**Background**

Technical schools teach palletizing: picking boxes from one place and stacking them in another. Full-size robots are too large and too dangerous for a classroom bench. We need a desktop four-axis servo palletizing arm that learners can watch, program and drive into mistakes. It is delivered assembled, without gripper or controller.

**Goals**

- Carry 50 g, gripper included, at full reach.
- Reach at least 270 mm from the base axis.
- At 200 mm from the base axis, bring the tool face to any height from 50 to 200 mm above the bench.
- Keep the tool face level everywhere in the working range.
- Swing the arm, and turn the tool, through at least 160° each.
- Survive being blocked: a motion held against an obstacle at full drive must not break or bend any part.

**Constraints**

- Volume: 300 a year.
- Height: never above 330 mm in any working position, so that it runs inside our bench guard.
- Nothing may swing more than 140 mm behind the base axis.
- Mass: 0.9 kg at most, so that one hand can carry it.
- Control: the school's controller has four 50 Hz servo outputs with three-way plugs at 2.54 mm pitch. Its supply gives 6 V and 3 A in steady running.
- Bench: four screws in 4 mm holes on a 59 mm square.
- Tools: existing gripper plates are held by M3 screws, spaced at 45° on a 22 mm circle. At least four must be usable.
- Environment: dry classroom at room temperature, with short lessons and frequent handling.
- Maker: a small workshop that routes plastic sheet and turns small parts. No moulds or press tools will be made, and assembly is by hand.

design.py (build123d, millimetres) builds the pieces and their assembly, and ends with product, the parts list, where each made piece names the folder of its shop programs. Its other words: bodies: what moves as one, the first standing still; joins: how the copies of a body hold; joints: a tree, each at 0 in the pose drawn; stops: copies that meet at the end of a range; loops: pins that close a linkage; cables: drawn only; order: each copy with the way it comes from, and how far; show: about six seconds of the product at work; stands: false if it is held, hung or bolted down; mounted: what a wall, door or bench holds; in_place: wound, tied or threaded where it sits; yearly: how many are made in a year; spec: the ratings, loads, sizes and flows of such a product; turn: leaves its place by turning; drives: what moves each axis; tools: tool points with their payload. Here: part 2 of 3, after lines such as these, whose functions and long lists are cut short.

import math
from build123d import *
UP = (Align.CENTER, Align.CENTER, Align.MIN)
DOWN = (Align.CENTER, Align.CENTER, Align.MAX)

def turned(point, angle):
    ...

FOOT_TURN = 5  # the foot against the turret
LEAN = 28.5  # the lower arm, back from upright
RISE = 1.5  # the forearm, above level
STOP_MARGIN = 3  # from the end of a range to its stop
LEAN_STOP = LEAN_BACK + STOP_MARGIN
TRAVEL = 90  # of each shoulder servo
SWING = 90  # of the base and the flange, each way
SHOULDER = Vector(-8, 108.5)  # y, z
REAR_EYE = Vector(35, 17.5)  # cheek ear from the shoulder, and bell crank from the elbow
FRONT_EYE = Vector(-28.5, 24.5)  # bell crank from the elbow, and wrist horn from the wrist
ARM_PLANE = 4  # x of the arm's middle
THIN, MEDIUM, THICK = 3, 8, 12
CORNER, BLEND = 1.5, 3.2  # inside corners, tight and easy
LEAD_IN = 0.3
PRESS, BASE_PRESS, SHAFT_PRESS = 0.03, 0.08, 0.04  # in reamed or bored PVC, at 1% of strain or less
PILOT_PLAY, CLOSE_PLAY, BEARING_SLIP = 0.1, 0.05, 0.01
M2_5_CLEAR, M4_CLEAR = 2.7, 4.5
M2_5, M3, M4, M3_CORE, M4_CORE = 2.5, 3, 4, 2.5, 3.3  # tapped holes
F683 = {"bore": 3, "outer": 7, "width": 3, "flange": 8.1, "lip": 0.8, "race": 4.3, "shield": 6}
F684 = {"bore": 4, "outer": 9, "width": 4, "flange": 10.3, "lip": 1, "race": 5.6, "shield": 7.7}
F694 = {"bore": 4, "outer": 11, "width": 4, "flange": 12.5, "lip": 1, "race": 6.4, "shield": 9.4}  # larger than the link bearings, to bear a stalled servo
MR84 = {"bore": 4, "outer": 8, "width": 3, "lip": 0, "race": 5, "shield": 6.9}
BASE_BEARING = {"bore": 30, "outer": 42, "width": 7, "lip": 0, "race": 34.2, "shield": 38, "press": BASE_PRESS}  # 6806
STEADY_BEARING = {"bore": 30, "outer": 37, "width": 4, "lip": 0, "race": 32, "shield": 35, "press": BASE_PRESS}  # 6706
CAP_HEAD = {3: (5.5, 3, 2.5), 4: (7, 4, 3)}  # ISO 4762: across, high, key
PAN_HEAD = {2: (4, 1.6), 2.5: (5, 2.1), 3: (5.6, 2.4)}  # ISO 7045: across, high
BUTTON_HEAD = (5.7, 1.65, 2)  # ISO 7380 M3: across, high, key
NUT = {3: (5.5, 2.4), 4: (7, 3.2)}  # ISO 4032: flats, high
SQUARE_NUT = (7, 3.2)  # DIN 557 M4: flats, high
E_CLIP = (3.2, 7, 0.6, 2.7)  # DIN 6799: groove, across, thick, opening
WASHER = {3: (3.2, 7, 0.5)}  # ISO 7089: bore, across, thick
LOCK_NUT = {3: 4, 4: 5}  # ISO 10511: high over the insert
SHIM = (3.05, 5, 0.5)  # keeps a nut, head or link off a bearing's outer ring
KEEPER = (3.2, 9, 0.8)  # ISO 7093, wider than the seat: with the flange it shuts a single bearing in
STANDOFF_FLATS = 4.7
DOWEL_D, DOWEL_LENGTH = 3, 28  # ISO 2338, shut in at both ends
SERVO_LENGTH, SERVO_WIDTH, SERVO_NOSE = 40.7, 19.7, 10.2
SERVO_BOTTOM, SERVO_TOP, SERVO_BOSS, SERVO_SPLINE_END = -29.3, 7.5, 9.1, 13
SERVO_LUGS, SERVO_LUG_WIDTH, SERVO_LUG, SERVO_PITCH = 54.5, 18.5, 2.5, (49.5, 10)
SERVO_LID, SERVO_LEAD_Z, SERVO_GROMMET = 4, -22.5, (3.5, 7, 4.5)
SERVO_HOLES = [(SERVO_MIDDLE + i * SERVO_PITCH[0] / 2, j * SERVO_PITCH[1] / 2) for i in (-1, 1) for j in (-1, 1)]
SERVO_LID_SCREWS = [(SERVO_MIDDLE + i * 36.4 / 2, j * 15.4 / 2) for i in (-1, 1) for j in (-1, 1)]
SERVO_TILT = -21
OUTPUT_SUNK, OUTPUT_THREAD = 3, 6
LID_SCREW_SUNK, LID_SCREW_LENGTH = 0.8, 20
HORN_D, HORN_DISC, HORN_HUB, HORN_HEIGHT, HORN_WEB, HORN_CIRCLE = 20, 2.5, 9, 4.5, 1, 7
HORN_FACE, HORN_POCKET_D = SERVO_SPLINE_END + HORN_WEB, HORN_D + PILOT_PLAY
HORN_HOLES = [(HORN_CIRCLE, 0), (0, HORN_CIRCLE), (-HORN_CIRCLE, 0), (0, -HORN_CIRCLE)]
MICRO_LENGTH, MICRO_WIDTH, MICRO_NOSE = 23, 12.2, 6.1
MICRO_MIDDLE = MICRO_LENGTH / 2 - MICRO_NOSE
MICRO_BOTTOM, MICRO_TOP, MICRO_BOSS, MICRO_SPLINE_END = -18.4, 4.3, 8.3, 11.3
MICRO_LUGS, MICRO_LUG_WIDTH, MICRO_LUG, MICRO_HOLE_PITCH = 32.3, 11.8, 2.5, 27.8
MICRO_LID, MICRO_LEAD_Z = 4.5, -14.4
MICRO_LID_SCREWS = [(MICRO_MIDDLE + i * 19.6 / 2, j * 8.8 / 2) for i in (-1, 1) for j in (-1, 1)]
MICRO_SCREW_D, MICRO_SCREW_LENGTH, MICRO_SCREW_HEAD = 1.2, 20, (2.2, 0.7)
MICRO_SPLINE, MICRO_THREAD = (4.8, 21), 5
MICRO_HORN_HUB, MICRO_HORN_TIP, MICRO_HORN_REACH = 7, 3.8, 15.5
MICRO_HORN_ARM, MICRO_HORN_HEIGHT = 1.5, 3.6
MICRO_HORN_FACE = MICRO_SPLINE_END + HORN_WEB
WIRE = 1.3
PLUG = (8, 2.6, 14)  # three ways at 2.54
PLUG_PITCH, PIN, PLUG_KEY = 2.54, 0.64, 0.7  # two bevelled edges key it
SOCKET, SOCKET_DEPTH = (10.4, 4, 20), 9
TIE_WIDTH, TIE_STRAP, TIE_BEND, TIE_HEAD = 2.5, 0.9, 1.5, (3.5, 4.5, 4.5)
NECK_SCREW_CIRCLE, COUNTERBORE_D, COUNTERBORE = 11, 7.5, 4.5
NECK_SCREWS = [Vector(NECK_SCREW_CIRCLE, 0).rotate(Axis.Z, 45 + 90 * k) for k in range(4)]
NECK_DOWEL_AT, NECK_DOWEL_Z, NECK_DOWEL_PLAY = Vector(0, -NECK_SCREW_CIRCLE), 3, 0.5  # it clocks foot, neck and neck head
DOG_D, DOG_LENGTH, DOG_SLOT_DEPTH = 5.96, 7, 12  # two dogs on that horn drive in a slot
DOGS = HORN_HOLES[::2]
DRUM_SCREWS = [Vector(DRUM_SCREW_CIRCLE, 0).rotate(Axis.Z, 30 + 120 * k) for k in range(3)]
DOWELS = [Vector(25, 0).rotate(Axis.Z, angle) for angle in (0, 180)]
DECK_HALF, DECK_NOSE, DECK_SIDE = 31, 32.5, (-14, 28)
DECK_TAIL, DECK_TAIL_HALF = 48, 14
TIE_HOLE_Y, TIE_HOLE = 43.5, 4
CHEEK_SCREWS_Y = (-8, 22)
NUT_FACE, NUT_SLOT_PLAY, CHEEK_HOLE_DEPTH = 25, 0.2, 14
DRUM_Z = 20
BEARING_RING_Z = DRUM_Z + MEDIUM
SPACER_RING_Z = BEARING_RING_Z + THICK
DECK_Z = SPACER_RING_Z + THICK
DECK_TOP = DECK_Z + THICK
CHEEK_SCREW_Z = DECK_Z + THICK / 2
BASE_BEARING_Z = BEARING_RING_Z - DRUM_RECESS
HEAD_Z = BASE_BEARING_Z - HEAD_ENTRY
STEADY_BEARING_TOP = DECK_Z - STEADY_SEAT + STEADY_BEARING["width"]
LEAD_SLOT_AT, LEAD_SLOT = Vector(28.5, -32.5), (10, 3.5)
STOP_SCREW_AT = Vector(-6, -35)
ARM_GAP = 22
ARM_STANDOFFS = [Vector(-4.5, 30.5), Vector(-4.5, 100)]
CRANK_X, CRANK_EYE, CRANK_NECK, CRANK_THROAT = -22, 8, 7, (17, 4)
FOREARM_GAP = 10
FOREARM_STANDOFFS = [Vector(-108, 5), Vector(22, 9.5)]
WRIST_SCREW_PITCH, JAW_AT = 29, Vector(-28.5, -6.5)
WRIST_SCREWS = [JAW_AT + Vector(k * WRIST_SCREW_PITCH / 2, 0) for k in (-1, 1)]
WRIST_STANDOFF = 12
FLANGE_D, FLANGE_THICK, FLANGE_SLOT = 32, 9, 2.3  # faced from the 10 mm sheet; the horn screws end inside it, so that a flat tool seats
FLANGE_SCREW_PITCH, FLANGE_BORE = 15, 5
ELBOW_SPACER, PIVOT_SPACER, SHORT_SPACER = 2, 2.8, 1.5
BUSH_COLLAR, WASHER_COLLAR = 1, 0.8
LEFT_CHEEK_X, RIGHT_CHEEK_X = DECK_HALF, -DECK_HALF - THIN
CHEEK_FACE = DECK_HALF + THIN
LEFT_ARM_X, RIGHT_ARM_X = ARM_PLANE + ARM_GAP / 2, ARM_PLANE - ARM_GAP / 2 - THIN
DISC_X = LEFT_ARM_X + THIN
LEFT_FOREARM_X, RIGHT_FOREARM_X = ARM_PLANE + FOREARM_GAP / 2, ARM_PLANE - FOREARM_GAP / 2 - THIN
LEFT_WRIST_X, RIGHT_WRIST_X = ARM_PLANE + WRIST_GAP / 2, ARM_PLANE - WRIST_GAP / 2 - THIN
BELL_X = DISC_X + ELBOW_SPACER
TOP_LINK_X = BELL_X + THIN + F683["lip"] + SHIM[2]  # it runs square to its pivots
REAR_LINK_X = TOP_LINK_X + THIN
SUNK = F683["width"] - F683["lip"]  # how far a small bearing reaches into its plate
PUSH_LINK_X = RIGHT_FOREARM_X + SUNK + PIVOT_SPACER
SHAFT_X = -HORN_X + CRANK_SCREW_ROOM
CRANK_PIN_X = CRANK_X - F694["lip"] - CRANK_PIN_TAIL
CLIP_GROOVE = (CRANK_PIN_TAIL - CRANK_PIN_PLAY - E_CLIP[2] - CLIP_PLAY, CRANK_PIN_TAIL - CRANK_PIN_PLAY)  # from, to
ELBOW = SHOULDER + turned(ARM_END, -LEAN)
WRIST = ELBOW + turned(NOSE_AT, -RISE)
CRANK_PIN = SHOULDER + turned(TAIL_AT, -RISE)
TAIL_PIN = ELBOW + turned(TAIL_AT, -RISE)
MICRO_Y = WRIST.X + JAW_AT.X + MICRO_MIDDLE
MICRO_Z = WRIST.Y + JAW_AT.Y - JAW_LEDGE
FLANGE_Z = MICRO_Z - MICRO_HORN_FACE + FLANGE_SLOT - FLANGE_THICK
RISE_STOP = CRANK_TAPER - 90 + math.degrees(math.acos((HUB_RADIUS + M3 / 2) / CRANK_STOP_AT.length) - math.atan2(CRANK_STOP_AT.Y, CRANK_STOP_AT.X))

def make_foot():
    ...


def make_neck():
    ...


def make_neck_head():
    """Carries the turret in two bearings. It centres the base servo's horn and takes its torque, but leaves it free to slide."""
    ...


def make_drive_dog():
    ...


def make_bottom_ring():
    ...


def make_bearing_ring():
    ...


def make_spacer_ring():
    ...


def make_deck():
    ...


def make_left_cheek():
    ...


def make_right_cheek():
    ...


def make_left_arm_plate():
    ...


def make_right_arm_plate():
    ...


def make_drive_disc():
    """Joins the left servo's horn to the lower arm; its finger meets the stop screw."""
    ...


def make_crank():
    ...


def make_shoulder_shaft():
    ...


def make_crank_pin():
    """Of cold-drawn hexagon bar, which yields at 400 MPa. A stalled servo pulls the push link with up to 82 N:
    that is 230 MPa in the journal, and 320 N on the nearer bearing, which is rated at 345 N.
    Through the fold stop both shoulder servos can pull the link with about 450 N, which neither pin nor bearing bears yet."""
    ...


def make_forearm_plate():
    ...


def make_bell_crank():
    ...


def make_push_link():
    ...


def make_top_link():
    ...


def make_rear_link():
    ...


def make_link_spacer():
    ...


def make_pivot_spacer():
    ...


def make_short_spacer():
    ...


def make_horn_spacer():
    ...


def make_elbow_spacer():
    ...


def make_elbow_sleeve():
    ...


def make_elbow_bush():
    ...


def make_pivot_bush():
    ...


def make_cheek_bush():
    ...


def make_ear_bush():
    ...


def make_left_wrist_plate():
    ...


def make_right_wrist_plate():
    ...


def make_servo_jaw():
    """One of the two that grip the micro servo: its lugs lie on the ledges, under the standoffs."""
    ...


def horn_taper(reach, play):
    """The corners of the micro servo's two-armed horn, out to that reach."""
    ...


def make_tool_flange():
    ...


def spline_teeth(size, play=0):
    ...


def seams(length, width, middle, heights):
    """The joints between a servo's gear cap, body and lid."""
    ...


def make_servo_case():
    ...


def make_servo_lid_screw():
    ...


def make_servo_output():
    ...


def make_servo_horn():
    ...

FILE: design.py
def make_micro_servo_case():
    with BuildPart() as case:
        with BuildSketch(Plane.XY.offset(MICRO_BOTTOM)):
            with Locations((MICRO_MIDDLE, 0)):
                RectangleRounded(MICRO_LENGTH, MICRO_WIDTH, 0.8)
        extrude(amount=MICRO_TOP - MICRO_BOTTOM)
        seams(MICRO_LENGTH, MICRO_WIDTH, MICRO_MIDDLE, (MICRO_BOTTOM + MICRO_LID, 0.5))
        with BuildSketch():
            with Locations((MICRO_MIDDLE, 0)):
                Rectangle(MICRO_LUGS, MICRO_LUG_WIDTH)
                with GridLocations(MICRO_HOLE_PITCH, 0, 2, 1):
                    Circle(2 / 2, mode=Mode.SUBTRACT)
                with GridLocations(MICRO_LUGS - 2, 0, 2, 1):
                    Rectangle(2, 1.1, mode=Mode.SUBTRACT)
        extrude(amount=-MICRO_LUG)
        with BuildSketch(Plane.XY.offset(MICRO_TOP)):  # collar and gear hump
            Circle(11.6 / 2)
            with Locations((6, 0)):
                Circle(5.6 / 2)
        extrude(amount=MICRO_BOSS - MICRO_TOP)
        with Locations((0, 0, MICRO_BOSS)):
            Hole(MICRO_SPLINE[0] / 2 + 0.05, OUTPUT_SUNK)
        with Locations(*[(x, y, MICRO_BOTTOM) for x, y in MICRO_LID_SCREWS]):
            Cylinder(MICRO_SCREW_HEAD[0] / 2 + PILOT_PLAY, MICRO_SCREW_HEAD[1], align=UP, mode=Mode.SUBTRACT)
            Cylinder(MICRO_SCREW_D / 2, MICRO_SCREW_HEAD[1] + MICRO_SCREW_LENGTH, align=UP, mode=Mode.SUBTRACT)
    return case.part


def make_micro_lid_screw():
    across, high = MICRO_SCREW_HEAD
    with BuildPart() as screw:
        Cylinder(across / 2, high, align=UP)
        fillet(screw.edges().sort_by(Axis.Z)[-1], high / 2)
        Cylinder(MICRO_SCREW_D / 2, MICRO_SCREW_LENGTH, align=DOWN)
        with Locations((0, 0, high)):
            for angle in (0, 90):
                Box(0.55 * across, 0.13 * across, 0.55 * high, rotation=(0, 0, angle), align=DOWN, mode=Mode.SUBTRACT)
    return screw.part


def make_micro_servo_output():
    with BuildPart() as output:
        with Locations((0, 0, MICRO_BOSS)):
            Cylinder(MICRO_SPLINE[0] / 2, OUTPUT_SUNK, align=DOWN)
        with BuildSketch(Plane.XY.offset(MICRO_BOSS)):
            Polygon(*spline_teeth(MICRO_SPLINE), align=None)
        extrude(amount=MICRO_SPLINE_END - MICRO_BOSS)
        with Locations((0, 0, MICRO_SPLINE_END)):
            Hole(2 / 2, MICRO_THREAD)  # M2
    return output.part


def make_micro_servo_horn():
    with BuildPart() as horn:
        with BuildSketch(Plane.XY.offset(MICRO_HORN_FACE)) as plan:
            Polygon(*horn_taper(MICRO_HORN_REACH, 0), align=None)
            fillet([v for v in plan.vertices() if abs(v.X) > MICRO_HORN_HUB], CORNER)
        extrude(amount=-MICRO_HORN_ARM)
        with Locations((0, 0, MICRO_HORN_FACE)):
            Cylinder(MICRO_HORN_HUB / 2 - 0.1, MICRO_HORN_HEIGHT, align=DOWN)
        with BuildSketch(Plane.XY.offset(MICRO_SPLINE_END)):
            Polygon(*spline_teeth(MICRO_SPLINE, 0.02), align=None)
        extrude(amount=-MICRO_HORN_HEIGHT, mode=Mode.SUBTRACT)
        Hole(2.2 / 2)
        with GridLocations(FLANGE_SCREW_PITCH, 0, 2, 1):
            Hole(M2_5_CLEAR / 2)
    return horn.part


# ================================================================ bearings and hardware, bought
def make_outer_ring(size):
    """With its shields. z = 0 is the face of the plate; the flange, if it has one, lies above."""
    with BuildPart() as ring:
        with Locations((0, 0, size["lip"])):
            Cylinder(size["outer"] / 2, size["width"], align=DOWN)
            if size["lip"]:
                Cylinder(size["flange"] / 2, size["lip"], align=DOWN)
        for z in (size["lip"], size["lip"] - size["width"]):
            with Locations((0, 0, z)):
                Cylinder(size["shield"] / 2, 0.6, mode=Mode.SUBTRACT)
        Hole(size["race"] / 2 + 0.04)
    return ring.part


def make_inner_ring(size):
    with BuildPart() as ring:
        with Locations((0, 0, size["lip"])):
            Cylinder(size["race"] / 2, size["width"], align=DOWN)
        Hole(size["bore"] / 2)
    return ring.part


def shank(thread, length):
    Cylinder(thread / 2, length - 0.12 * thread, align=DOWN)
    with Locations((0, 0, -length)):
        Cone(0.38 * thread, thread / 2, 0.12 * thread, align=UP)


def make_cap_screw(thread, length):
    across, high, key = CAP_HEAD[thread]
    with BuildPart() as screw:
        Cylinder(across / 2, high, align=UP)
        chamfer(screw.edges().sort_by(Axis.Z)[-1], 0.1 * high)
        with BuildSketch(Plane.XY.offset(high)):
            RegularPolygon(key / 2, 6, major_radius=False)
        extrude(amount=-0.55 * high, mode=Mode.SUBTRACT)
        shank(thread, length)
    return screw.part


def make_button_screw(length):
    across, high, key = BUTTON_HEAD
    with BuildPart() as screw:
        Cylinder(across / 2, high, align=UP)
        fillet(screw.edges().sort_by(Axis.Z)[-1], 0.85 * high)
        with BuildSketch(Plane.XY.offset(high)):
            RegularPolygon(key / 2, 6, major_radius=False)
        extrude(amount=-0.6 * high, mode=Mode.SUBTRACT)
        shank(3, length)
    return screw.part


def make_pan_screw(thread, length):
    across, high = PAN_HEAD[thread]
    with BuildPart() as screw:
        Cylinder(across / 2, high, align=UP)
        fillet(screw.edges().sort_by(Axis.Z)[-1], 0.6 * high)
        with Locations((0, 0, high)):
            for angle in (0, 90):
                Box(0.55 * across, 0.13 * across, 0.55 * high, rotation=(0, 0, angle), align=DOWN, mode=Mode.SUBTRACT)
        shank(thread, length)
    return screw.part


def make_hexagon(thread, flats, length):
    """A nut or a standoff."""
    with BuildPart() as hexagon:
        Cylinder(0.59 * flats, length, align=UP)
        chamfer(hexagon.edges().filter_by(GeomType.CIRCLE), 0.08 * flats)
        with BuildSketch():
            RegularPolygon(flats / 2, 6, major_radius=False)
        extrude(amount=length, mode=Mode.INTERSECT)
        Hole(thread / 2)
    return hexagon.part


def make_square_nut():
    flats, high = SQUARE_NUT
    with BuildPart() as nut:
        Box(flats, flats, high, align=UP)
        Hole(M4 / 2)
    return nut.part


def make_e_clip():
    groove, across, thick, opening = E_CLIP
    with BuildPart() as clip:
        with BuildSketch():
            Circle(across / 2)
            Circle(groove / 2, mode=Mode.SUBTRACT)
            Rectangle(across, opening, align=(Align.MIN, Align.CENTER), mode=Mode.SUBTRACT)
        extrude(amount=thick)
    return clip.part


def make_lock_nut(thread):
    flats, high = NUT[thread]
    with BuildPart() as nut:
        add(make_hexagon(thread, flats, high))
        with Locations((0, 0, high)):
            Cylinder(0.47 * flats, LOCK_NUT[thread] - high, align=UP)  # collar round the nylon insert
        chamfer(nut.edges().filter_by(GeomType.CIRCLE).sort_by(Axis.Z)[-1], 0.07 * flats)
        Hole(thread / 2)
    return nut.part


def make_washer(bore, across, thick):
    with BuildPart() as washer:
        Cylinder(across / 2, thick, align=UP)
        Hole(bore / 2)
    return washer.part


def make_dowel():
    with BuildPart() as dowel:
        Cylinder(DOWEL_D / 2, DOWEL_LENGTH, align=UP)
        chamfer(dowel.edges().filter_by(GeomType.CIRCLE), LEAD_IN)
    return dowel.part


def plug_section(play=0):
    with BuildSketch() as section:
        Rectangle(PLUG[0] + play, PLUG[1] + play)
        chamfer(section.vertices().group_by(Axis.Y)[0], PLUG_KEY)
    return section.sketch


def make_servo_plug():
    """The wires enter at z = 0."""
    with BuildPart() as plug:
        extrude(plug_section(), amount=PLUG[2])
        with Locations((0, 0, PLUG[2])), GridLocations(PLUG_PITCH, 0, 3, 1):
            Box(PIN - PRESS, PIN - PRESS, 6, align=DOWN, mode=Mode.SUBTRACT)  # contacts, which grip the pins
        with Locations((0, PLUG[1] / 2, 0.6 * PLUG[2])), GridLocations(PLUG_PITCH, 0, 3, 1):
            Box(1.5, 0.8, 3, mode=Mode.SUBTRACT)  # latch windows
    return plug.part


def make_extension_socket():
    """Its shroud takes a servo plug, whose tip lies at z = 0."""
    with BuildPart() as socket:
        with Locations((0, 0, -SOCKET_DEPTH)):
            Box(*SOCKET, align=UP)
        extrude(plug_section(PILOT_PLAY), amount=-SOCKET_DEPTH, mode=Mode.SUBTRACT)
        with GridLocations(PLUG_PITCH, 0, 3, 1):
            Box(PIN, PIN, 5.5, align=DOWN)
    return socket.part


def make_cable_tie(across, high):
    """Drawn closed round an opening of that size, with its head at +x."""
    with BuildPart() as tie:
        with BuildSketch():
            RectangleRounded(across + 2 * TIE_STRAP, high + 2 * TIE_STRAP, TIE_BEND + TIE_STRAP)
            RectangleRounded(across, high, TIE_BEND, mode=Mode.SUBTRACT)
        extrude(amount=TIE_WIDTH / 2, both=True)
        with Locations((across / 2, 0)):
            Box(*TIE_HEAD, align=(Align.MIN, Align.CENTER, Align.CENTER))
    return tie.part


# ================================================================ places
def flat(x, at, turn=0):
    """A plate whose right face lies at x, with its origin at (y, z)."""
    return Plane((x, at.X, at.Y), x_dir=(0, *tuple(turned((1, 0), turn))[:2]), z_dir=(1, 0, 0)).location


def left(x, at, turn=0):
    """On a pivot at (y, z), with the piece's +z to the left."""
    return flat(x, at, turn)


def right(x, at, turn=0):
    """On a pivot at (y, z), with the piece's +z to the right."""
    return flat(x, at, turn) * Rot(X=180)


def upturned(x, y, z):
    return Pos(x, y, z) * Rot(X=180)


def on_arm(*point):
    return SHOULDER + turned(point, -LEAN)


def on_forearm(*point):
    return ELBOW + turned(point, -RISE)


def world(x, at):
    return [x, at.X, at.Y]


EAR, BELL_REAR_PIN, BELL_FRONT_PIN, HORN_PIN = SHOULDER + REAR_EYE, ELBOW + REAR_EYE, ELBOW + FRONT_EYE, WRIST + FRONT_EYE
FOOT_PLACE = Rot(Z=FOOT_TURN)
BASE_SERVO = Plane((0, 0, DECK_TOP), x_dir=(0, 1, 0), z_dir=(0, 0, -1)).location
LEFT_SERVO, RIGHT_SERVO = right(CHEEK_FACE, SHOULDER, SERVO_TILT), left(-CHEEK_FACE, SHOULDER, SERVO_TILT)
SERVOS = [BASE_SERVO, LEFT_SERVO, RIGHT_SERVO]
OUTPUTS = [FOOT_PLACE * BASE_SERVO, right(CHEEK_FACE, SHOULDER, -LEAN), left(-CHEEK_FACE, SHOULDER, -RISE)]
MICRO_SERVO = Plane((ARM_PLANE, MICRO_Y, MICRO_Z), x_dir=(0, -1, 0), z_dir=(0, 0, -1)).location
MICRO_OUTPUT = MICRO_SERVO * Rot(Z=90)
LUGS = [[servo * upturned(x, y, -SERVO_LUG) for x, y in SERVO_HOLES] for servo in SERVOS]  # on each lug, facing the screw's head

CRANK_FACE, LEFT_FOREARM_FACE, LEFT_WRIST_FACE, BELL_FACE = CRANK_X + MEDIUM, LEFT_FOREARM_X + THIN, LEFT_WRIST_X + THIN, BELL_X + THIN
LIP = F683["lip"]
SHIMMED, KEPT = LIP + SHIM[2], SUNK + SHORT_SPACER + KEEPER[2]  # from a plate's flange side to a nut, and through the plate to a pin's head
SMALL_BEARINGS = [
    right(RIGHT_FOREARM_X, TAIL_PIN), left(LEFT_FOREARM_FACE, TAIL_PIN),  # 1, 2
    left(BELL_FACE, BELL_FRONT_PIN), left(BELL_FACE, BELL_REAR_PIN), right(REAR_LINK_X + LIP, EAR),  # 3, 4, 5
    right(RIGHT_WRIST_X, WRIST), left(LEFT_WRIST_FACE, WRIST), left(LEFT_WRIST_FACE, HORN_PIN),  # 6, 7, 8
]
CRANK_BEARINGS = [right(CRANK_X, CRANK_PIN), left(CRANK_FACE, CRANK_PIN)]
LARGE_BEARINGS = [right(RIGHT_ARM_X, SHOULDER), right(RIGHT_FOREARM_X, ELBOW), left(LEFT_FOREARM_FACE, ELBOW), left(BELL_FACE, ELBOW)]
SINGLE_PIVOTS = [(BELL_FACE, BELL_REAR_PIN), (BELL_FACE, BELL_FRONT_PIN), (LEFT_WRIST_FACE, HORN_PIN)]
ARM_POSTS = [on_arm(at.X, at.Y) for at in ARM_STANDOFFS]
FOREARM_POSTS = [on_forearm(at.X, at.Y) for at in FOREARM_STANDOFFS]
WRIST_POSTS = [WRIST + at for at in WRIST_SCREWS]
CHEEK_POSTS = [Vector(y, CHEEK_SCREW_Z) for y in CHEEK_SCREWS_Y]
FLANGE_POSTS = [Pos(ARM_PLANE + k * FLANGE_SCREW_PITCH / 2, MICRO_Y, FLANGE_Z) for k in (-1, 1)]
STOP_POST = SHOULDER + STOP_SCREW_AT
DOG_PLACES = [OUTPUTS[0] * Pos(x, y, HORN_FACE) for x, y in DOGS]
CRANK_POSTS = [left(CRANK_FACE, SHOULDER + turned(at, -RISE)) for at in HORN_HOLES]


def both(x, posts, middle=0):
    """At each post, on the left face at x and on the right face opposite it."""
    return [left(x, at) for at in posts] + [right(2 * middle - x, at) for at in posts]


# ================================================================ leads
X, Y, Z = Vector(1, 0, 0), Vector(0, 1, 0), Vector(0, 0, 1)
SERVO_COLOURS = ("#5a2a1e plastic", "#d8261c plastic", "#f57a1a plastic")  # ground, supply, signal
EXTENSION_COLOURS = ("black plastic", "#b01830 plastic", "white plastic")


def framed(route):
    """Each station (body, point, across, heading) of a flat lead; what is left out follows from its neighbours."""
    points, stations, across = [Vector(station[1]) for station in route], [], None
    for k, station in enumerate(route):
        ways = [(b - a).normalized() for a, b in zip(points[max(k - 1, 0):k + 1], points[max(k, 1):k + 2])]
        heading = Vector(station[3]).normalized() if len(station) > 3 else sum(ways, Vector()).normalized()
        wanted = Vector(station[2]) if len(station) > 2 else across
        wanted = (wanted - heading * wanted.dot(heading)).normalized()
        across = -wanted if across is not None and wanted.dot(across) < 0 else wanted
        stations.append((station[0], points[k], across, heading))
    return stations


def lead(route, colours):
    """The three wires of a flat lead."""
    return [{"d": WIRE, "finish": colour, "through": [[body, list(at + across * k * WIRE), list(heading)] for body, at, across, heading in framed(route)]}
            for k, colour in zip((-1, 0, 1), colours)]


def outlet(servo):
    """Where a standard servo's lead leaves its grommet."""
    plane = Plane(servo)
    return ("turret", plane.from_local_coords((-SERVO_NOSE - SERVO_GROMMET[0], 0, SERVO_LEAD_Z)), plane.y_dir, -plane.x_dir)


def shoulder_route(servo, side):
    """From a shoulder servo, round under its case and in through the cheek's slot."""
    slot = SHOULDER + LEAD_SLOT_AT
    loop = [(51, -27, 114), (43, -25.5, 106), (40, -16, 96), (39.5, -3, 88.5), (39, 12, 79)]
    return [outlet(servo), *[("turret", (side * x, y, z)) for x, y, z in loop],
            ("turret", world(side * (DECK_HALF + THIN / 2), slot), Y, (-side, 0.3, 0)), ("turret", (side * 25, 26, 76))]


TIE_Y = DECK_TAIL + 3
BUNDLE = framed([("turret", (-11, TIE_Y + 1, 66), Y, (0.2, 0, -1)), ("turret", (0, TIE_Y, CHEEK_SCREW_Z), Y, X), ("turret", (11, 54, 54)), ("turret", (17, 62, 58)),
                 ("turret", (15, 65, 68)), ("turret", (5, 60, 79)), ("turret", (-8, 51, 83)), ("turret", (-18, 36, 80), Z), ("turret", (-19, 24, 79), Z, -Y)])
PLUG_Y = -1
# Every plug has ground in its -x way and signal in its +x way. The extension leaves the bundle with ground on top, so its plug lies the other way up.
PLUGS = [Plane((x, PLUG_Y, z), x_dir=signal, z_dir=-Y) for x, z, signal in ((-13, 84.5, Z), (-17.5, 84, -Z), (-18.5, 74.5, Z), (-23, 75, Z))]


def bundled(layer):
    """One lead's way in the tied bundle, and on to its plug, which is stowed beside the base servo."""
    way = [(body, at + heading.cross(across) * (layer - 1.5) * WIRE, across, heading) for body, at, across, heading in BUNDLE]
    return [*way, ("turret", PLUGS[layer].origin, Z, -Y)]


JOINER = Plane(world(ARM_PLANE + 5, on_arm(-0.5, 84)), x_dir=X, z_dir=world(0, turned((-1, -4), -LEAN)))  # the wrist lead's plug
MICRO_OUTLET = Plane(MICRO_SERVO).from_local_coords((-MICRO_NOSE, 0, MICRO_LEAD_Z))
BASE_ROUTE = [outlet(BASE_SERVO), *[("turret", at) for at in ((-5, -21, 81), (-13, -21, 71), (-17, -12, 68), (-15, 6, 68), (-14, 28, 71), (-13, 44, 75))], *bundled(2)]
LEFT_ROUTE = [*shoulder_route(LEFT_SERVO, 1), ("turret", (16, 38, 77)), ("turret", (-3, 48, 77)), *bundled(0)]
RIGHT_ROUTE = [*shoulder_route(RIGHT_SERVO, -1), ("turret", (-22, 37, 75)), ("turret", (-17, 48, 74)), *bundled(3)]
WRIST_ROUTE = [("wrist", MICRO_OUTLET, X, Y),
               *[("forearm", world(ARM_PLANE, on_forearm(*at))) for at in ((-146, 6.5), (-108, 9.5), (-80, 9), (-50, 1.5), (-31, -2), (-13, 2), (0, 6.5))],
               *[("lower arm", world(ARM_PLANE + 2, on_arm(*at))) for at in ((6.5, 141.5), (7.5, 131), (6.5, 116), (3.5, 100))], ("lower arm", JOINER.origin, X, JOINER.z_dir)]
EXTENSION_ROUTE = [("lower arm", JOINER.from_local_coords((0, 0, PLUG[2] + SOCKET[2] - SOCKET_DEPTH)), X, JOINER.z_dir),
                   *[("lower arm", world(ARM_PLANE + 3, on_arm(*at))) for at in ((-11, 42), (-12, 27), (-5, 13))],
                   *[("turret", at) for at in ((6, 12, 109), (3, 32, 100), (-5, 45, 86))], *bundled(1)]
DECK_TIE_SPAN = (TIE_HOLE_Y + TIE_HOLE / 2 - 0.6, TIE_Y + 3)

if __name__ == "__main__":
    m3_washer, shim, keeper = (make_washer(*size) for size in (WASHER[3], SHIM, KEEPER))
    m3_nut, square_nut = make_hexagon(3, *NUT[3]), make_square_nut()
    m3 = {length: make_cap_screw(3, length) for length in (6, 8, 12, 14, 16, 18, 20, 22)}
    m4 = {length: make_cap_screw(4, length) for length in (16, 30, 40, 45)}
    case, output, horn, lid_screw = make_servo_case(), make_servo_output(), make_servo_horn(), make_servo_lid_screw()
    small_outer, small_inner, large_outer, large_inner = make_outer_ring(F683), make_inner_ring(F683), make_outer_ring(F684), make_inner_ring(F684)
    crank_outer, crank_inner, micro_lid_screw = make_outer_ring(F694), make_inner_ring(F694), make_micro_lid_screw()
    forearm_plate, jaw, link_spacer, pivot_spacer, short_spacer = make_forearm_plate(), make_servo_jaw(), make_link_spacer(), make_pivot_spacer(), make_short_spacer()
    dog, cheek_bush, elbow_bush, pivot_bush = make_drive_dog(), make_cheek_bush(), make_elbow_bush(), make_pivot_bush()
    arm_standoff, forearm_standoff, wrist_standoff = (make_hexagon(3, STANDOFF_FLATS, length) for length in (ARM_GAP, FOREARM_GAP, WRIST_STANDOFF))
    centre_screw, disc_screw, long_horn_screw = (make_button_screw(length) for length in (6, 8, 10))
    wrist_screw, flange_screw = make_pan_screw(3, 12), make_pan_screw(2.5, 8)
    dowel, plug, bundle_tie = make_dowel(), make_servo_plug(), make_cable_tie(5.6, 5.6)
    under_head = Pos(Z=WASHER[3][2])

    assembly = Compound(children=[
        FOOT_PLACE * make_foot(),  # Foot-1
        FOOT_PLACE * Pos(Z=MEDIUM) * make_neck(),  # Neck-1
        FOOT_PLACE * Pos(Z=HEAD_Z) * make_neck_head(),  # Neck head-1
        *[FOOT_PLACE * upturned(at.X, at.Y, COUNTERBORE) * m4[30] for at in NECK_SCREWS],  # Neck screw
        FOOT_PLACE * Pos(NECK_DOWEL_AT.X, NECK_DOWEL_AT.Y, NECK_DOWEL_Z) * dowel,  # Neck dowel-1
        *[place * dog for place in DOG_PLACES],  # Drive dog
        *[place * Pos(Z=DOG_LENGTH) * long_horn_screw for place in DOG_PLACES],  # Dog screw
        Pos(Z=BASE_BEARING_Z + BASE_BEARING["width"]) * make_inner_ring(BASE_BEARING),  # Base bearing inner ring-1
        Pos(Z=BASE_BEARING_Z + BASE_BEARING["width"]) * make_outer_ring(BASE_BEARING),  # Base bearing outer ring-1
        Pos(Z=STEADY_BEARING_TOP) * make_inner_ring(STEADY_BEARING),  # Steady bearing inner ring-1
        Pos(Z=STEADY_BEARING_TOP) * make_outer_ring(STEADY_BEARING),  # Steady bearing outer ring-1
        Pos(Z=DRUM_Z) * make_bottom_ring(),  # Bottom ring-1
        Pos(Z=BEARING_RING_Z) * make_bearing_ring(),  # Bearing ring-1
        Pos(Z=SPACER_RING_Z) * make_spacer_ring(),  # Spacer ring-1
        Pos(Z=DECK_Z) * make_deck(),  # Deck-1
        *[Pos(at.X, at.Y, BEARING_RING_Z) * dowel for at in DOWELS],  # Drum dowel
        *[Pos(at.X, at.Y, DECK_TOP) * m4[45] for at in DRUM_SCREWS],  # Drum screw

        *[place * case for place in SERVOS],  # Servo case
        *[place * upturned(x, y, SERVO_BOTTOM + LID_SCREW_SUNK) * lid_screw for place in SERVOS for x, y in SERVO_LID_SCREWS],  # Servo lid screw
        *[place * output for place in OUTPUTS],  # Servo output
        *[place * horn for place in OUTPUTS],  # Servo horn
        *[place * Pos(Z=HORN_FACE) * centre_screw for place in OUTPUTS],  # Horn centre screw
        *[place * m3_washer for lugs in LUGS for place in lugs],  # Lug washer
        *[place * under_head * m3[12] for place in LUGS[0]],  # Base servo screw
        *[place * under_head * m3[12] for place in LUGS[1] + LUGS[2][:2] + LUGS[2][3:]],  # Lug screw
        *[place * upturned(0, 0, -SERVO_LUG - THIN) * m3_nut for place in LUGS[1] + LUGS[2]],  # Lug nut

        flat(LEFT_CHEEK_X, SHOULDER) * make_left_cheek(),  # Left cheek-1
        flat(RIGHT_CHEEK_X, SHOULDER) * make_right_cheek(),  # Right cheek-1
        *[place * cheek_bush for place in both(CHEEK_FACE, CHEEK_POSTS)],  # Cheek bush
        *[place * m4[16] for place in both(CHEEK_FACE + WASHER_COLLAR, CHEEK_POSTS)],  # Cheek screw
        *[place * square_nut for place in both(NUT_FACE - SQUARE_NUT[1], CHEEK_POSTS)],  # Cheek nut
        left(CHEEK_FACE, STOP_POST) * under_head * m3[20],  # Stop screw-1
        LUGS[2][2] * under_head * m3[20],  # Stop screw-2
        left(CHEEK_FACE, STOP_POST) * m3_washer,  # Stop washer-1
        right(LEFT_CHEEK_X, STOP_POST) * m3_nut,  # Stop nut-1

        flat(DISC_X, SHOULDER, -LEAN) * make_drive_disc(),  # Drive disc-1
        flat(LEFT_ARM_X, SHOULDER, -LEAN) * make_left_arm_plate(),  # Left arm plate-1
        flat(RIGHT_ARM_X, SHOULDER, -LEAN) * make_right_arm_plate(),  # Right arm plate-1
        *[right(LEFT_ARM_X, on_arm(*at)) * under_head * disc_screw for at in HORN_HOLES],  # Disc screw
        *[right(LEFT_ARM_X, on_arm(*at)) * m3_washer for at in HORN_HOLES],  # Disc washer
        *[left(RIGHT_ARM_X + THIN, at) * arm_standoff for at in ARM_POSTS],  # Arm standoff
        *[place * m3[8] for place in both(DISC_X, ARM_POSTS, ARM_PLANE)],  # Arm screw
        left(DISC_X, SHOULDER) * make_outer_ring(MR84),  # Shaft bearing outer ring-1
        left(DISC_X, SHOULDER) * make_inner_ring(MR84),  # Shaft bearing inner ring-1
        *[place * large_outer for place in LARGE_BEARINGS],  # Arm bearing outer ring
        *[place * large_inner for place in LARGE_BEARINGS],  # Arm bearing inner ring
        *[place * small_outer for place in SMALL_BEARINGS],  # Link bearing outer ring
        *[place * small_inner for place in SMALL_BEARINGS],  # Link bearing inner ring

        flat(CRANK_X, SHOULDER, -RISE) * make_crank(),  # Crank-1
        left(SHAFT_X, SHOULDER) * make_shoulder_shaft(),  # Shoulder shaft-1
        *[place * under_head * long_horn_screw for place in CRANK_POSTS],  # Crank screw
        *[place * m3_washer for place in CRANK_POSTS],  # Crank washer
        *[place * crank_outer for place in CRANK_BEARINGS],  # Crank bearing outer ring
        *[place * crank_inner for place in CRANK_BEARINGS],  # Crank bearing inner ring
        left(CRANK_PIN_X, CRANK_PIN) * make_crank_pin(),  # Crank pin-1
        left(CRANK_PIN_X + CLIP_GROOVE[0], CRANK_PIN, 180) * make_e_clip(),  # Crank pin clip-1
        left(PUSH_LINK_X + THIN, CRANK_PIN) * m3_nut,  # Crank pin nut-1
        flat(PUSH_LINK_X, CRANK_PIN, 90 - LEAN) * make_push_link(),  # Push link-1
        left(LEFT_FOREARM_FACE + LIP, TAIL_PIN) * m3[22],  # Tail pin-1
        right(RIGHT_FOREARM_X - SHIMMED, TAIL_PIN) * m3_nut,  # Tail nut-1
        *[left(x, TAIL_PIN) * pivot_spacer for x in (PUSH_LINK_X - PIVOT_SPACER, PUSH_LINK_X + 2 * THIN)],  # Pivot spacer
        left(PUSH_LINK_X + THIN, TAIL_PIN) * link_spacer,  # Link spacer-1

        left(BELL_FACE + F684["lip"], ELBOW) * m4[40],  # Elbow pin-1
        left(DISC_X, ELBOW) * make_elbow_spacer(),  # Elbow spacer-1
        *[place * elbow_bush for place in (right(LEFT_ARM_X, ELBOW), left(RIGHT_ARM_X + THIN, ELBOW))],  # Elbow bush
        left(RIGHT_FOREARM_X + THIN, ELBOW) * make_elbow_sleeve(),  # Elbow sleeve-1
        right(RIGHT_ARM_X, ELBOW) * make_lock_nut(4),  # Elbow nut-1
        *[flat(x, ELBOW, -RISE) * forearm_plate for x in (LEFT_FOREARM_X, RIGHT_FOREARM_X)],  # Forearm plate
        *[left(RIGHT_FOREARM_X + THIN, at) * forearm_standoff for at in [*FOREARM_POSTS, WRIST]],  # Forearm standoff
        *[place * m3[6] for place in both(LEFT_FOREARM_FACE, FOREARM_POSTS, ARM_PLANE)],  # Forearm screw
        *[place * pivot_bush for place in both(LEFT_FOREARM_FACE, [WRIST], ARM_PLANE)],  # Pivot bush
        *[place * m3[12] for place in both(LEFT_WRIST_FACE + LIP, [WRIST], ARM_PLANE)],  # Wrist pin

        flat(BELL_X, ELBOW) * make_bell_crank(),  # Bell crank-1
        flat(REAR_LINK_X, EAR, -LEAN) * make_rear_link(),  # Rear link-1
        flat(TOP_LINK_X, HORN_PIN, -RISE) * make_top_link(),  # Top link-1
        left(CHEEK_FACE + WASHER_COLLAR, EAR) * m3[14],  # Ear pin-1
        left(CHEEK_FACE, EAR) * make_ear_bush(),  # Ear bush-1
        right(BELL_FACE - KEPT, BELL_REAR_PIN) * m3[16],  # Rear link pin-1
        right(BELL_FACE - KEPT, BELL_FRONT_PIN) * m3[12],  # Top link pin-1
        right(LEFT_WRIST_FACE - KEPT, HORN_PIN) * m3[18],  # Horn pin-1
        *[right(x - SUNK, at) * short_spacer for x, at in SINGLE_PIVOTS],  # Short spacer
        *[left(x - KEPT, at) * keeper for x, at in SINGLE_PIVOTS],  # Keeper washer
        *[SMALL_BEARINGS[number - 1] * Pos(Z=LIP) * shim for number in (4, 3, 1, 5)],  # Link shim
        left(LEFT_WRIST_FACE + LIP, HORN_PIN) * make_horn_spacer(),  # Horn spacer-1
        left(REAR_LINK_X - THIN, BELL_REAR_PIN) * link_spacer,  # Link spacer-2
        left(TOP_LINK_X - THIN, HORN_PIN) * link_spacer,  # Link spacer-3
        right(REAR_LINK_X - SHIM[2], EAR) * make_lock_nut(3),  # Ear nut-1
        *[left(x + THIN, at) * m3_nut for x, at in ((REAR_LINK_X, BELL_REAR_PIN), (TOP_LINK_X, BELL_FRONT_PIN), (TOP_LINK_X, HORN_PIN))],  # Link nut

        flat(LEFT_WRIST_X, WRIST) * make_left_wrist_plate(),  # Left wrist plate-1
        flat(RIGHT_WRIST_X, WRIST) * make_right_wrist_plate(),  # Right wrist plate-1
        flat(LEFT_WRIST_X, WRIST + JAW_AT) * Rot(Y=180) * jaw,  # Servo jaw-1
        flat(RIGHT_WRIST_X + THIN, WRIST + JAW_AT) * jaw,  # Servo jaw-2
        *[left(ARM_PLANE - WRIST_STANDOFF / 2, at) * wrist_standoff for at in WRIST_POSTS],  # Wrist standoff
        *[place * wrist_screw for place in both(LEFT_WRIST_FACE, WRIST_POSTS, ARM_PLANE)],  # Wrist screw
        MICRO_SERVO * make_micro_servo_case(),  # Micro servo case-1
        *[MICRO_SERVO * upturned(x, y, MICRO_BOTTOM + MICRO_SCREW_HEAD[1]) * micro_lid_screw for x, y in MICRO_LID_SCREWS],  # Micro lid screw
        MICRO_OUTPUT * make_micro_servo_output(),  # Micro servo output-1
        MICRO_OUTPUT * make_micro_servo_horn(),  # Micro servo horn-1
        MICRO_OUTPUT * Pos(Z=MICRO_HORN_FACE) * make_pan_screw(2, 5),  # Micro horn screw-1
        Pos(ARM_PLANE, MICRO_Y, FLANGE_Z) * make_tool_flange(),  # Tool flange-1
        *[place * Pos(Z=FLANGE_THICK - FLANGE_SLOT + MICRO_HORN_ARM) * flange_screw for place in FLANGE_POSTS],  # Flange screw

        *[plane.location * plug for plane in [*PLUGS, JOINER]],  # Servo plug
        JOINER.offset(PLUG[2]).location * make_extension_socket(),  # Extension socket-1
        flat(0, Vector(sum(DECK_TIE_SPAN) / 2, CHEEK_SCREW_Z)) * make_cable_tie(DECK_TIE_SPAN[1] - DECK_TIE_SPAN[0], THICK + 1),  # Deck tie-1
        *[Plane(at, x_dir=across, z_dir=heading).location * bundle_tie for _, at, across, heading in (BUNDLE[5], BUNDLE[8])],  # Bundle tie
    ])


# ================================================================ product
GREY, STEEL, BLACK, ZINC = "#b3b7b4 plastic", "stainless steel", "blackened steel", "zinc steel"
SERVO = "hobby servo standard 55 g, metal gears, 4.8 to 6 V, 2.5 A stalled, 1.27 N m"
MICRO = "hobby servo micro 9 g, plastic gears, 4.8 to 6 V, 0.65 A stalled, 0.16 N m"
PLATES = ["Foot", "Neck", "Neck head", "Bottom ring", "Bearing ring", "Spacer ring", "Deck", "Left cheek", "Right cheek", "Drive disc", "Left arm plate",
          "Right arm plate", "Crank", "Forearm plate", "Bell crank", "Rear link", "Top link", "Link spacer", "Left wrist plate",
          "Right wrist plate", "Servo jaw", "Tool flange"]
SPACERS = ["Pivot spacer", "Short spacer", "Horn spacer", "Elbow spacer", "Elbow sleeve"]
BUSHES = ["Elbow bush", "Pivot bush", "Ear bush", "Cheek bush", "Drive dog"]
# Torques. Where PVC is clamped they keep it under 15 MPa, and the threads take a locker for plastics:
#   M3 on PVC 0.08 N m: 14 MPa under a standoff, 12 under a shim.   M4 on PVC 0.2 N m: 14 MPa under a square nut.
#   Disc and crank screws 0.25 N m: 14 MPa under their washers; each four hold 2.3 N m by friction, and two fit their holes besides.
# Where only metal is clamped: dog screws 0.6 N m, wrist pins and crank pin nut 0.4, and the ear and elbow nuts 0.4 and 0.8 over what their inserts take.
# A stalled servo bends a stop screw with up to 300 MPa.
HARDWARE = {  # standard and finish: the pieces
    ("ISO4762 M4x45", BLACK): ["Drum screw"], ("ISO4762 M4x30", BLACK): ["Neck screw"], ("ISO4762 M4x16", BLACK): ["Cheek screw"],
    ("ISO4762 M4x40", STEEL): ["Elbow pin"], ("ISO4762 M3x22", STEEL): ["Tail pin"],
    ("ISO4762 M3x18", STEEL): ["Horn pin"], ("ISO4762 M3x16", STEEL): ["Rear link pin"], ("ISO4762 M3x14", STEEL): ["Ear pin"],
    ("ISO4762 M3x12", STEEL): ["Base servo screw", "Lug screw", "Wrist pin", "Top link pin"],
    ("ISO4762 M3x8", STEEL): ["Arm screw"], ("ISO4762 M3x6", STEEL): ["Forearm screw"], ("ISO4762 M3x20 12.9", ZINC): ["Stop screw"],
    ("ISO7380 M3x6", STEEL): ["Horn centre screw"], ("ISO7380 M3x8", STEEL): ["Disc screw"], ("ISO7380 M3x10", STEEL): ["Crank screw", "Dog screw"],
    ("ISO7045 M3x12", ZINC): ["Wrist screw"], ("ISO7045 M2.5x8", ZINC): ["Flange screw"], ("ISO7045 M2x5", ZINC): ["Micro horn screw"],
    ("ISO10511 M4", ZINC): ["Elbow nut"], ("ISO10511 M3", ZINC): ["Ear nut"],
    ("ISO4032 M3", ZINC): ["Lug nut", "Stop nut", "Crank pin nut", "Tail nut", "Link nut"],
    ("ISO7089 M3", ZINC): ["Lug washer", "Stop washer", "Disc washer", "Crank washer"],
    ("ISO2338 3x28", STEEL): ["Drum dowel", "Neck dowel"], ("DIN6799 3.2", STEEL): ["Crank pin clip"],
}


def made(name, material, finish):
    return {"folder": name.lower().replace(" ", "_"), "material": material, "finish": finish}


def bought(name, material, finish, grams, **more):
    return {"bought": name, "material": material, "finish": finish, "grams": grams, **more}


def tapped(thread, pitch, start, end, at=(0, 0)):
    return {"male": False, "d": thread, "pitch": pitch, "from": [*at, start], "to": [*at, end]}


def bearing(piece, name, outer_grams, inner_grams):
    return {f"{piece} outer ring": bought(name, "bearing steel", "ground steel", outer_grams), f"{piece} inner ring": bought(name, "bearing steel", "ground steel", inner_grams)}


def standoff(length):
    return bought(f"hexagon standoff M3 x {length}, female-female, {STANDOFF_FLATS} across flats, brass", "brass", "brass", round(0.11 * length, 1),
                  threads=[tapped(3, 0.5, 0, length / 2), tapped(3, 0.5, length, length / 2)])


def each(piece, *numbers):
    return [f"{piece}-{number}" for number in numbers]


def span(piece, first, last):
    return each(piece, *range(first, last + 1))


def rings(piece, *numbers):
    return [f"{piece} {ring} ring-{number}" for number in numbers for ring in ("outer", "inner")]


def servo_unit(number):
    return [f"Servo case-{number}", f"Servo output-{number}", *span("Servo lid screw", 4 * number - 3, 4 * number)]


def put(copies, way=None, travel=20):
    return {"put": [copies] if isinstance(copies, str) else copies, **({"from": way, "travel": travel} if way else {})}


def under_grommet(copies, lift, servo):
    """Lug screws and washers at the lead's end come in from the side, below the grommet."""
    plane = Plane(servo)
    return {"put": copies, "path": [list(-plane.z_dir * lift), list(-plane.x_dir * 12)]}


def loaded_pin(name, pin, number):
    """A pivot screw takes up its keeper and its spacer before it goes into its bearing."""
    return {"group": name, "steps": [put(pin), put(f"Keeper washer-{number}", LEFT), put(f"Short spacer-{number}", LEFT)]}


def hinge(name, on, moves, at, axis=(1, 0, 0), **more):
    return {"name": name, "type": "hinge", "on": on, "moves": moves, "at": at, "axis": list(axis), **more}


LEFT, RIGHT, ABOVE, BELOW, BEHIND = [1, 0, 0], [-1, 0, 0], [0, 0, 1], [0, 0, -1], [0, 1, 0]
SHOULDER_STOP, ELBOW_STOP = LEAN - LEAN_STOP, round(RISE - RISE_STOP, 2)
SHOULDER_BACK, ELBOW_UP = SHOULDER_STOP + STOP_MARGIN, ELBOW_STOP + STOP_MARGIN

product = {
    "name": "Four-axis servo palletizing arm",
    "yearly": 300,
    "pieces": {
        **{name: made(name, "PVC", GREY) for name in PLATES},
        **{name: made(name, "brass C360", "brass") for name in SPACERS},
        **{name: made(name, "aluminium 6061-T6", "aluminium") for name in [*BUSHES, "Push link"]},
        **{name: made(name, "stainless steel 303", STEEL) for name in ("Shoulder shaft", "Crank pin")},
        **{name: {"bought": standard, "finish": finish} for (standard, finish), names in HARDWARE.items() for name in names},
        "Cheek nut": bought("square nut DIN557 M4, 7 x 7 x 3.2, zinc steel", "steel", ZINC, 0.9, threads=[tapped(4, 0.7, 0, SQUARE_NUT[1])]),
        "Servo case": bought(SERVO, "pa6, glass-filled", "black plastic", 52.6),
        "Servo output": bought(SERVO, "brass", "brass", 1.2, threads=[tapped(3, 0.5, SERVO_SPLINE_END, SERVO_SPLINE_END - OUTPUT_THREAD)]),
        "Servo lid screw": bought(SERVO, "steel", ZINC, 0.3),
        "Servo horn": bought("disc horn 20 mm, 25 teeth, four M3 on 14", "aluminium", "aluminium", 2.3,
                             threads=[tapped(3, 0.5, HORN_FACE, HORN_FACE - HORN_DISC, at) for at in HORN_HOLES]),
        "Micro servo case": bought(MICRO, "PC", "#1238b4 plastic", 8.1),
        "Micro lid screw": bought(MICRO, "steel", ZINC, 0.15),
        "Micro servo output": bought(MICRO, "pom", "white plastic", 0.3, threads=[tapped(2, 0.4, MICRO_SPLINE_END, MICRO_SPLINE_END - MICRO_THREAD)]),
        "Micro servo horn": bought("two-armed horn 31 mm, 21 teeth", "pom", "white plastic", 0.4),  # two of its holes are drilled out for the flange screws
        **bearing("Base bearing", "ball bearing 6806ZZ 30 x 42 x 7", 15, 10),
        **bearing("Steady bearing", "ball bearing 6706ZZ 30 x 37 x 4", 4.3, 2.8),
        **bearing("Crank bearing", "flanged ball bearing F694ZZ 4 x 11 x 4", 1.3, 0.6),
        **bearing("Shaft bearing", "ball bearing MR84ZZ 4 x 8 x 3", 0.4, 0.2),
        **bearing("Arm bearing", "flanged ball bearing F684ZZ 4 x 9 x 4", 0.8, 0.3),
        **bearing("Link bearing", "flanged ball bearing F683ZZ 3 x 7 x 3", 0.4, 0.15),
        "Arm standoff": standoff(ARM_GAP),
        "Forearm standoff": standoff(FOREARM_GAP),
        "Wrist standoff": standoff(WRIST_STANDOFF),
        "Link shim": bought("shim washer 3 x 5 x 0.5", "steel", STEEL, 0.05),
        "Keeper washer": bought("large or penny washer ISO7093 M3, 9 x 0.8, zinc steel", "steel", ZINC, 0.35),
        "Servo plug": bought("servo plug, keyed, 3 ways at 2.54 mm, 3 A", "pa66", "black plastic", 0.5),
        "Extension socket": bought("servo extension socket, keyed, 3 pins at 2.54 mm, 3 A", "pa66", "black plastic", 0.8),
        "Deck tie": bought("cable tie 2.5 x 100, nylon, 80 N", "pa66", "white plastic", 0.2, flexible=True),
        "Bundle tie": bought("cable tie 2.5 x 100, nylon, 80 N", "pa66", "white plastic", 0.2, flexible=True),
    },
    "bodies": {  # plugs, socket and bundle ties hang on their leads, and are counted with the link that they lie in
        "base": ["Foot-1", "Neck-1", "Neck head-1", "Neck dowel-1", *span("Neck screw", 1, 4), "Base bearing inner ring-1", "Steady bearing inner ring-1",
                 "Servo output-1", "Servo horn-1", "Horn centre screw-1", *span("Drive dog", 1, 2), *span("Dog screw", 1, 2)],
        "turret": ["Deck-1", "Bottom ring-1", "Bearing ring-1", "Spacer ring-1", "Base bearing outer ring-1", "Steady bearing outer ring-1",
                   *span("Drum dowel", 1, 2), *span("Drum screw", 1, 3),
                   *span("Servo case", 1, 3), *span("Servo lid screw", 1, 12), *span("Lug washer", 1, 12), *span("Base servo screw", 1, 4),
                   *span("Lug screw", 1, 7), *span("Lug nut", 1, 8), "Left cheek-1", "Right cheek-1", *span("Cheek bush", 1, 4), *span("Cheek screw", 1, 4),
                   *span("Cheek nut", 1, 4), *span("Stop screw", 1, 2), "Stop washer-1", "Stop nut-1", "Ear pin-1", "Ear bush-1",
                   "Link bearing inner ring-5", "Link shim-4", "Ear nut-1", *span("Servo plug", 1, 4), "Deck tie-1", *span("Bundle tie", 1, 2)],
        "lower arm": ["Left arm plate-1", "Right arm plate-1", "Drive disc-1", "Servo output-2", "Servo horn-2", "Horn centre screw-2", *span("Disc screw", 1, 4),
                      *span("Arm standoff", 1, 2), *span("Arm screw", 1, 4), "Shaft bearing outer ring-1", "Arm bearing outer ring-1",
                      *span("Arm bearing inner ring", 2, 4), "Elbow pin-1", "Elbow spacer-1", *span("Elbow bush", 1, 2), "Elbow sleeve-1", "Elbow nut-1",
                      *span("Disc washer", 1, 4), "Servo plug-5", "Extension socket-1"],
        "crank": ["Crank-1", "Shoulder shaft-1", "Servo output-3", "Servo horn-3", "Horn centre screw-3", *span("Crank screw", 1, 4), *span("Crank washer", 1, 4),
                  "Shaft bearing inner ring-1", "Arm bearing inner ring-1", *span("Crank bearing outer ring", 1, 2)],
        "push link": ["Push link-1", "Crank pin-1", "Crank pin clip-1", "Crank pin nut-1", "Tail pin-1", "Tail nut-1", *span("Pivot spacer", 1, 2),
                      "Link spacer-1", "Link shim-3", *span("Crank bearing inner ring", 1, 2), *span("Link bearing inner ring", 1, 2)],
        "forearm": [*span("Forearm plate", 1, 2), *span("Forearm standoff", 1, 3), *span("Forearm screw", 1, 4), *span("Arm bearing outer ring", 2, 3),
                    *span("Link bearing outer ring", 1, 2), *span("Pivot bush", 1, 2), *span("Wrist pin", 1, 2), *span("Link bearing inner ring", 6, 7)],
        "bell crank": ["Bell crank-1", "Arm bearing outer ring-4", *span("Link bearing outer ring", 3, 4)],
        "rear link": ["Rear link-1", "Link bearing outer ring-5", "Rear link pin-1", "Link bearing inner ring-4", "Link shim-1", "Link spacer-2", "Link nut-1",
                      "Short spacer-1", "Keeper washer-1"],
        "top link": ["Top link-1", "Top link pin-1", "Horn pin-1", *each("Link bearing inner ring", 3, 8), "Link shim-2", "Horn spacer-1", "Link spacer-3",
                     *span("Link nut", 2, 3), *span("Short spacer", 2, 3), *span("Keeper washer", 2, 3)],
        "wrist": ["Left wrist plate-1", "Right wrist plate-1", *span("Servo jaw", 1, 2), *span("Wrist standoff", 1, 2), *span("Wrist screw", 1, 4),
                  *span("Link bearing outer ring", 6, 8), "Micro servo case-1", *span("Micro lid screw", 1, 4)],
        "flange": ["Tool flange-1", "Micro servo output-1", "Micro servo horn-1", "Micro horn screw-1", *span("Flange screw", 1, 2)],
    },
    "joins": [
        *[[f"Link bearing outer ring-{number}", plate, "press"] for number, plate in enumerate(
            ["Forearm plate-2", "Forearm plate-1", "Bell crank-1", "Bell crank-1", "Rear link-1", "Right wrist plate-1", "Left wrist plate-1", "Left wrist plate-1"], 1)],
        *[[ring, "Crank-1", "press"] for ring in span("Crank bearing outer ring", 1, 2)],
        *[[f"Arm bearing outer ring-{number}", plate, "press"] for number, plate in enumerate(["Right arm plate-1", "Forearm plate-2", "Forearm plate-1", "Bell crank-1"], 1)],
        ["Shaft bearing outer ring-1", "Left arm plate-1", "press"],
        ["Base bearing outer ring-1", "Bearing ring-1", "press"],
        ["Base bearing inner ring-1", "Neck head-1", "press"],
        ["Steady bearing outer ring-1", "Spacer ring-1", "press"],
        ["Shoulder shaft-1", "Crank-1", "press"],
        *[[dowel, "Bearing ring-1", "press"] for dowel in span("Drum dowel", 1, 2)],
        *[[bush, "Left cheek-1", "press"] for bush in ["Ear bush-1", *span("Cheek bush", 1, 2)]],
        *[[bush, "Right cheek-1", "press"] for bush in span("Cheek bush", 3, 4)],
        ["Elbow bush-1", "Left arm plate-1", "press"],
        ["Elbow bush-2", "Right arm plate-1", "press"],
        *[[f"Pivot bush-{number}", f"Forearm plate-{number}", "press"] for number in (1, 2)],
        ["Servo plug-5", "Extension socket-1", "press"],  # spring contacts grip the pins, and let go by hand
        ["Deck tie-1", "Deck-1", "tie"],
    ],
    # Each range is that of its axis alone. The forearm drive has its whole range once the shoulder stands at 45 degrees.
    # The controller keeps the forearm drive no more than 42 degrees ahead of the shoulder,
    # or the wrist would fold onto the turret, and keeps the flange off the bench at the far corner of both ranges
    "joints": [
        hinge("base", "base", "turret", [0, 0, BEARING_RING_Z], ABOVE, range=[FOOT_TURN - SWING, FOOT_TURN + SWING]),
        hinge("shoulder", "turret", "lower arm", world(LEFT_ARM_X, SHOULDER), range=[SHOULDER_BACK, SHOULDER_BACK + TRAVEL]),
        hinge("forearm drive", "turret", "crank", world(CRANK_X, SHOULDER), range=[ELBOW_UP, ELBOW_UP + TRAVEL], after={"shoulder": 45}),
        hinge("elbow", "lower arm", "forearm", world(ARM_PLANE, ELBOW)),
        hinge("crank pin", "crank", "push link", world(CRANK_X + MEDIUM / 2, CRANK_PIN)),
        hinge("bell pivot", "lower arm", "bell crank", world(BELL_X, ELBOW)),
        hinge("ear pivot", "turret", "rear link", world(REAR_LINK_X, EAR)),
        hinge("top link pivot", "bell crank", "top link", world(BELL_X, BELL_FRONT_PIN)),
        hinge("wrist pivot", "forearm", "wrist", world(ARM_PLANE, WRIST)),
        hinge("flange", "wrist", "flange", [ARM_PLANE, MICRO_Y, MICRO_Z - MICRO_BOSS], ABOVE, range=[-SWING, SWING]),
    ],
    "loops": [
        {"between": ["push link", "forearm"], "at": world(ARM_PLANE, TAIL_PIN), "axis": LEFT},
        {"between": ["rear link", "bell crank"], "at": world(BELL_X, BELL_REAR_PIN), "axis": LEFT},
        {"between": ["top link", "wrist"], "at": world(LEFT_WRIST_X, HORN_PIN), "axis": LEFT},
    ],
    # The lobe on the right arm plate meets the crank pin 45 degrees ahead of the shoulder. It turns with the lower arm, so it has no place in this list.
    # The stops listed lie behind the rear ends only, and no command reaches them. Each of the two axes has its zero trimmed in the controller from the
    # pulse at which it touches its stop, which takes out the steps of the spline and the servo's own error
    "stops": [
        {"joint": "shoulder", "at": SHOULDER_STOP, "between": ["Drive disc-1", "Stop screw-1"]},
        {"joint": "forearm drive", "at": ELBOW_STOP, "between": ["Crank-1", "Stop screw-2"]},
    ],
    "drives": [
        {"joint": "base", "by": ["Servo case-1", "Servo output-1"], "rated": 0.42, "peak": 1.27, "speed": 460},
        {"joint": "shoulder", "by": ["Servo case-2", "Servo output-2"], "rated": 0.42, "peak": 1.27, "speed": 460},
        {"joint": "forearm drive", "by": ["Servo case-3", "Servo output-3"], "rated": 0.42, "peak": 1.27, "speed": 460},
        {"joint": "flange", "by": ["Micro servo case-1", "Micro servo output-1"], "rated": 0.05, "peak": 0.16, "speed": 480},
    ],
    "tools": [{"on": "Tool flange-1", "at": [ARM_PLANE, MICRO_Y, FLANGE_Z], "payload_kg": 0.05}],
    # Supply and control lie in a separate controller, whose servo shield takes the four keyed plugs, through the four fused extension leads
    # packed with the arm. The plugs are drawn stowed beside the base servo; at work the bundle hangs from the deck tie to the bench
    # Servo rail: 6 V, 3 A running, 8.2 A with all four stalled, behind a 5 A slow fuse and a switch, which is the only stop
    # Each extension lead has a resettable fuse in its supply wire, which carries the running current, and opens on a short or within half a minute of a stall
    # Logic rail: 5 V, on the same ground, for the four 50 Hz pulse outputs only.
    # Each servo holds its own motor driver and feedback potentiometer; there is no brake, fan or other sensor.
    #   base servo      0.8 A rated, 2.5 A stalled     output 1, fuse holds 1.1 A and trips at 2.2      base lead, plug 3
    #   left servo      0.8 A rated, 2.5 A stalled     output 2, fuse holds 1.1 A and trips at 2.2      left lead, plug 1
    #   right servo     0.8 A rated, 2.5 A stalled     output 3, fuse holds 1.1 A and trips at 2.2      right lead, plug 4
    #   micro servo     0.2 A rated, 0.65 A stalled    output 4, fuse holds 0.25 A and trips at 0.5     wrist lead, plug 5, extension, plug 2
    # Each lead has ground, supply and signal in 22 AWG; wires and plugs bear 3 A.
    "cables": [*lead(BASE_ROUTE, SERVO_COLOURS), *lead(LEFT_ROUTE, SERVO_COLOURS[::-1]), *lead(RIGHT_ROUTE, SERVO_COLOURS),
               *lead(WRIST_ROUTE, SERVO_COLOURS), *lead(EXTENSION_ROUTE, EXTENSION_COLOURS)],
    "order": [
        put("Foot-1"),
        put("Neck-1", ABOVE),
        put("Neck dowel-1", ABOVE, 30),
        {"group": "spacer ring", "steps": [put("Spacer ring-1"), put(rings("Steady bearing", 1), ABOVE)]},
        {"group": "base servo", "steps": [
            put(servo_unit(1)), put("Servo horn-1", BELOW), put("Horn centre screw-1", BELOW), put(span("Drive dog", 1, 2), BELOW), put(span("Dog screw", 1, 2), BELOW)]},
        {"group": "drum", "steps": [  # the horn centres the base servo in the neck head before its lugs are screwed down
            put("Bearing ring-1"), put(rings("Base bearing", 1), BELOW), put("Bottom ring-1", BELOW), put(span("Drum dowel", 1, 2), ABOVE, 30),
            put("Neck head-1", ABOVE, 35), put("@spacer ring", ABOVE, 30), put("Deck-1", ABOVE), put(span("Drum screw", 1, 3), ABOVE, 50),
            put(span("Cheek nut", 1, 4), ABOVE), put("@base servo", ABOVE, 35),
            under_grommet(span("Lug washer", 1, 2), 3, BASE_SERVO), under_grommet(span("Base servo screw", 1, 2), 13, BASE_SERVO),
            put(span("Lug washer", 3, 4), ABOVE, 35), put(span("Base servo screw", 3, 4), ABOVE, 45)]},
        put("@drum", ABOVE),
        put(span("Neck screw", 1, 4), BELOW, 40),
        {"group": "left arm plate", "steps": [
            put("Left arm plate-1"), put([*rings("Shaft bearing", 1), "Elbow bush-1"], RIGHT), put(span("Arm screw", 1, 2), LEFT), put(span("Arm standoff", 1, 2), RIGHT)]},
        {"group": "left side", "steps": [
            put("Left cheek-1"), put(["Ear bush-1", *span("Cheek bush", 1, 2)], LEFT), put(servo_unit(2), LEFT),
            under_grommet(span("Lug washer", 5, 6), 3, LEFT_SERVO), under_grommet(span("Lug screw", 1, 2), 13, LEFT_SERVO),
            put([*span("Lug washer", 7, 8), "Stop washer-1"], LEFT, 35),
            put([*span("Lug screw", 3, 4), "Stop screw-1"], LEFT, 45), put([*span("Lug nut", 1, 4), "Stop nut-1"], RIGHT), put("Servo horn-2", RIGHT),
            put("Horn centre screw-2", RIGHT), put("Drive disc-1", RIGHT), put("@left arm plate", RIGHT), put(span("Disc washer", 1, 4), RIGHT),
            put(span("Disc screw", 1, 4), RIGHT)]},
        put("@left side", LEFT, 45),
        put(span("Cheek screw", 1, 2), LEFT),
        {"group": "flange", "steps": [
            put("Tool flange-1"), put("Micro servo horn-1", ABOVE), put(span("Flange screw", 1, 2), ABOVE)]},
        # Forearm and wrist are stacked from left to right, so that each spacer and standoff goes onto a pin that is already there.
        loaded_pin("rear link pin", "Rear link pin-1", 1),
        loaded_pin("top link pin", "Top link pin-1", 2),
        loaded_pin("horn pin", "Horn pin-1", 3),
        {"group": "bell crank", "steps": [
            put("Bell crank-1"), put([*rings("Arm bearing", 4), *rings("Link bearing", 3, 4)], LEFT), put("@rear link pin", RIGHT), put("@top link pin", RIGHT),
            put("Elbow pin-1", LEFT, 45), put("Elbow spacer-1", RIGHT, 40)]},
        put("@bell crank", LEFT, 45),
        {"group": "left wrist plate", "steps": [
            put("Left wrist plate-1"), put(rings("Link bearing", 7, 8), LEFT), put("@horn pin", RIGHT, 25), put(span("Wrist screw", 1, 2), LEFT),
            put("Servo jaw-1", RIGHT), put(span("Wrist standoff", 1, 2), RIGHT)]},
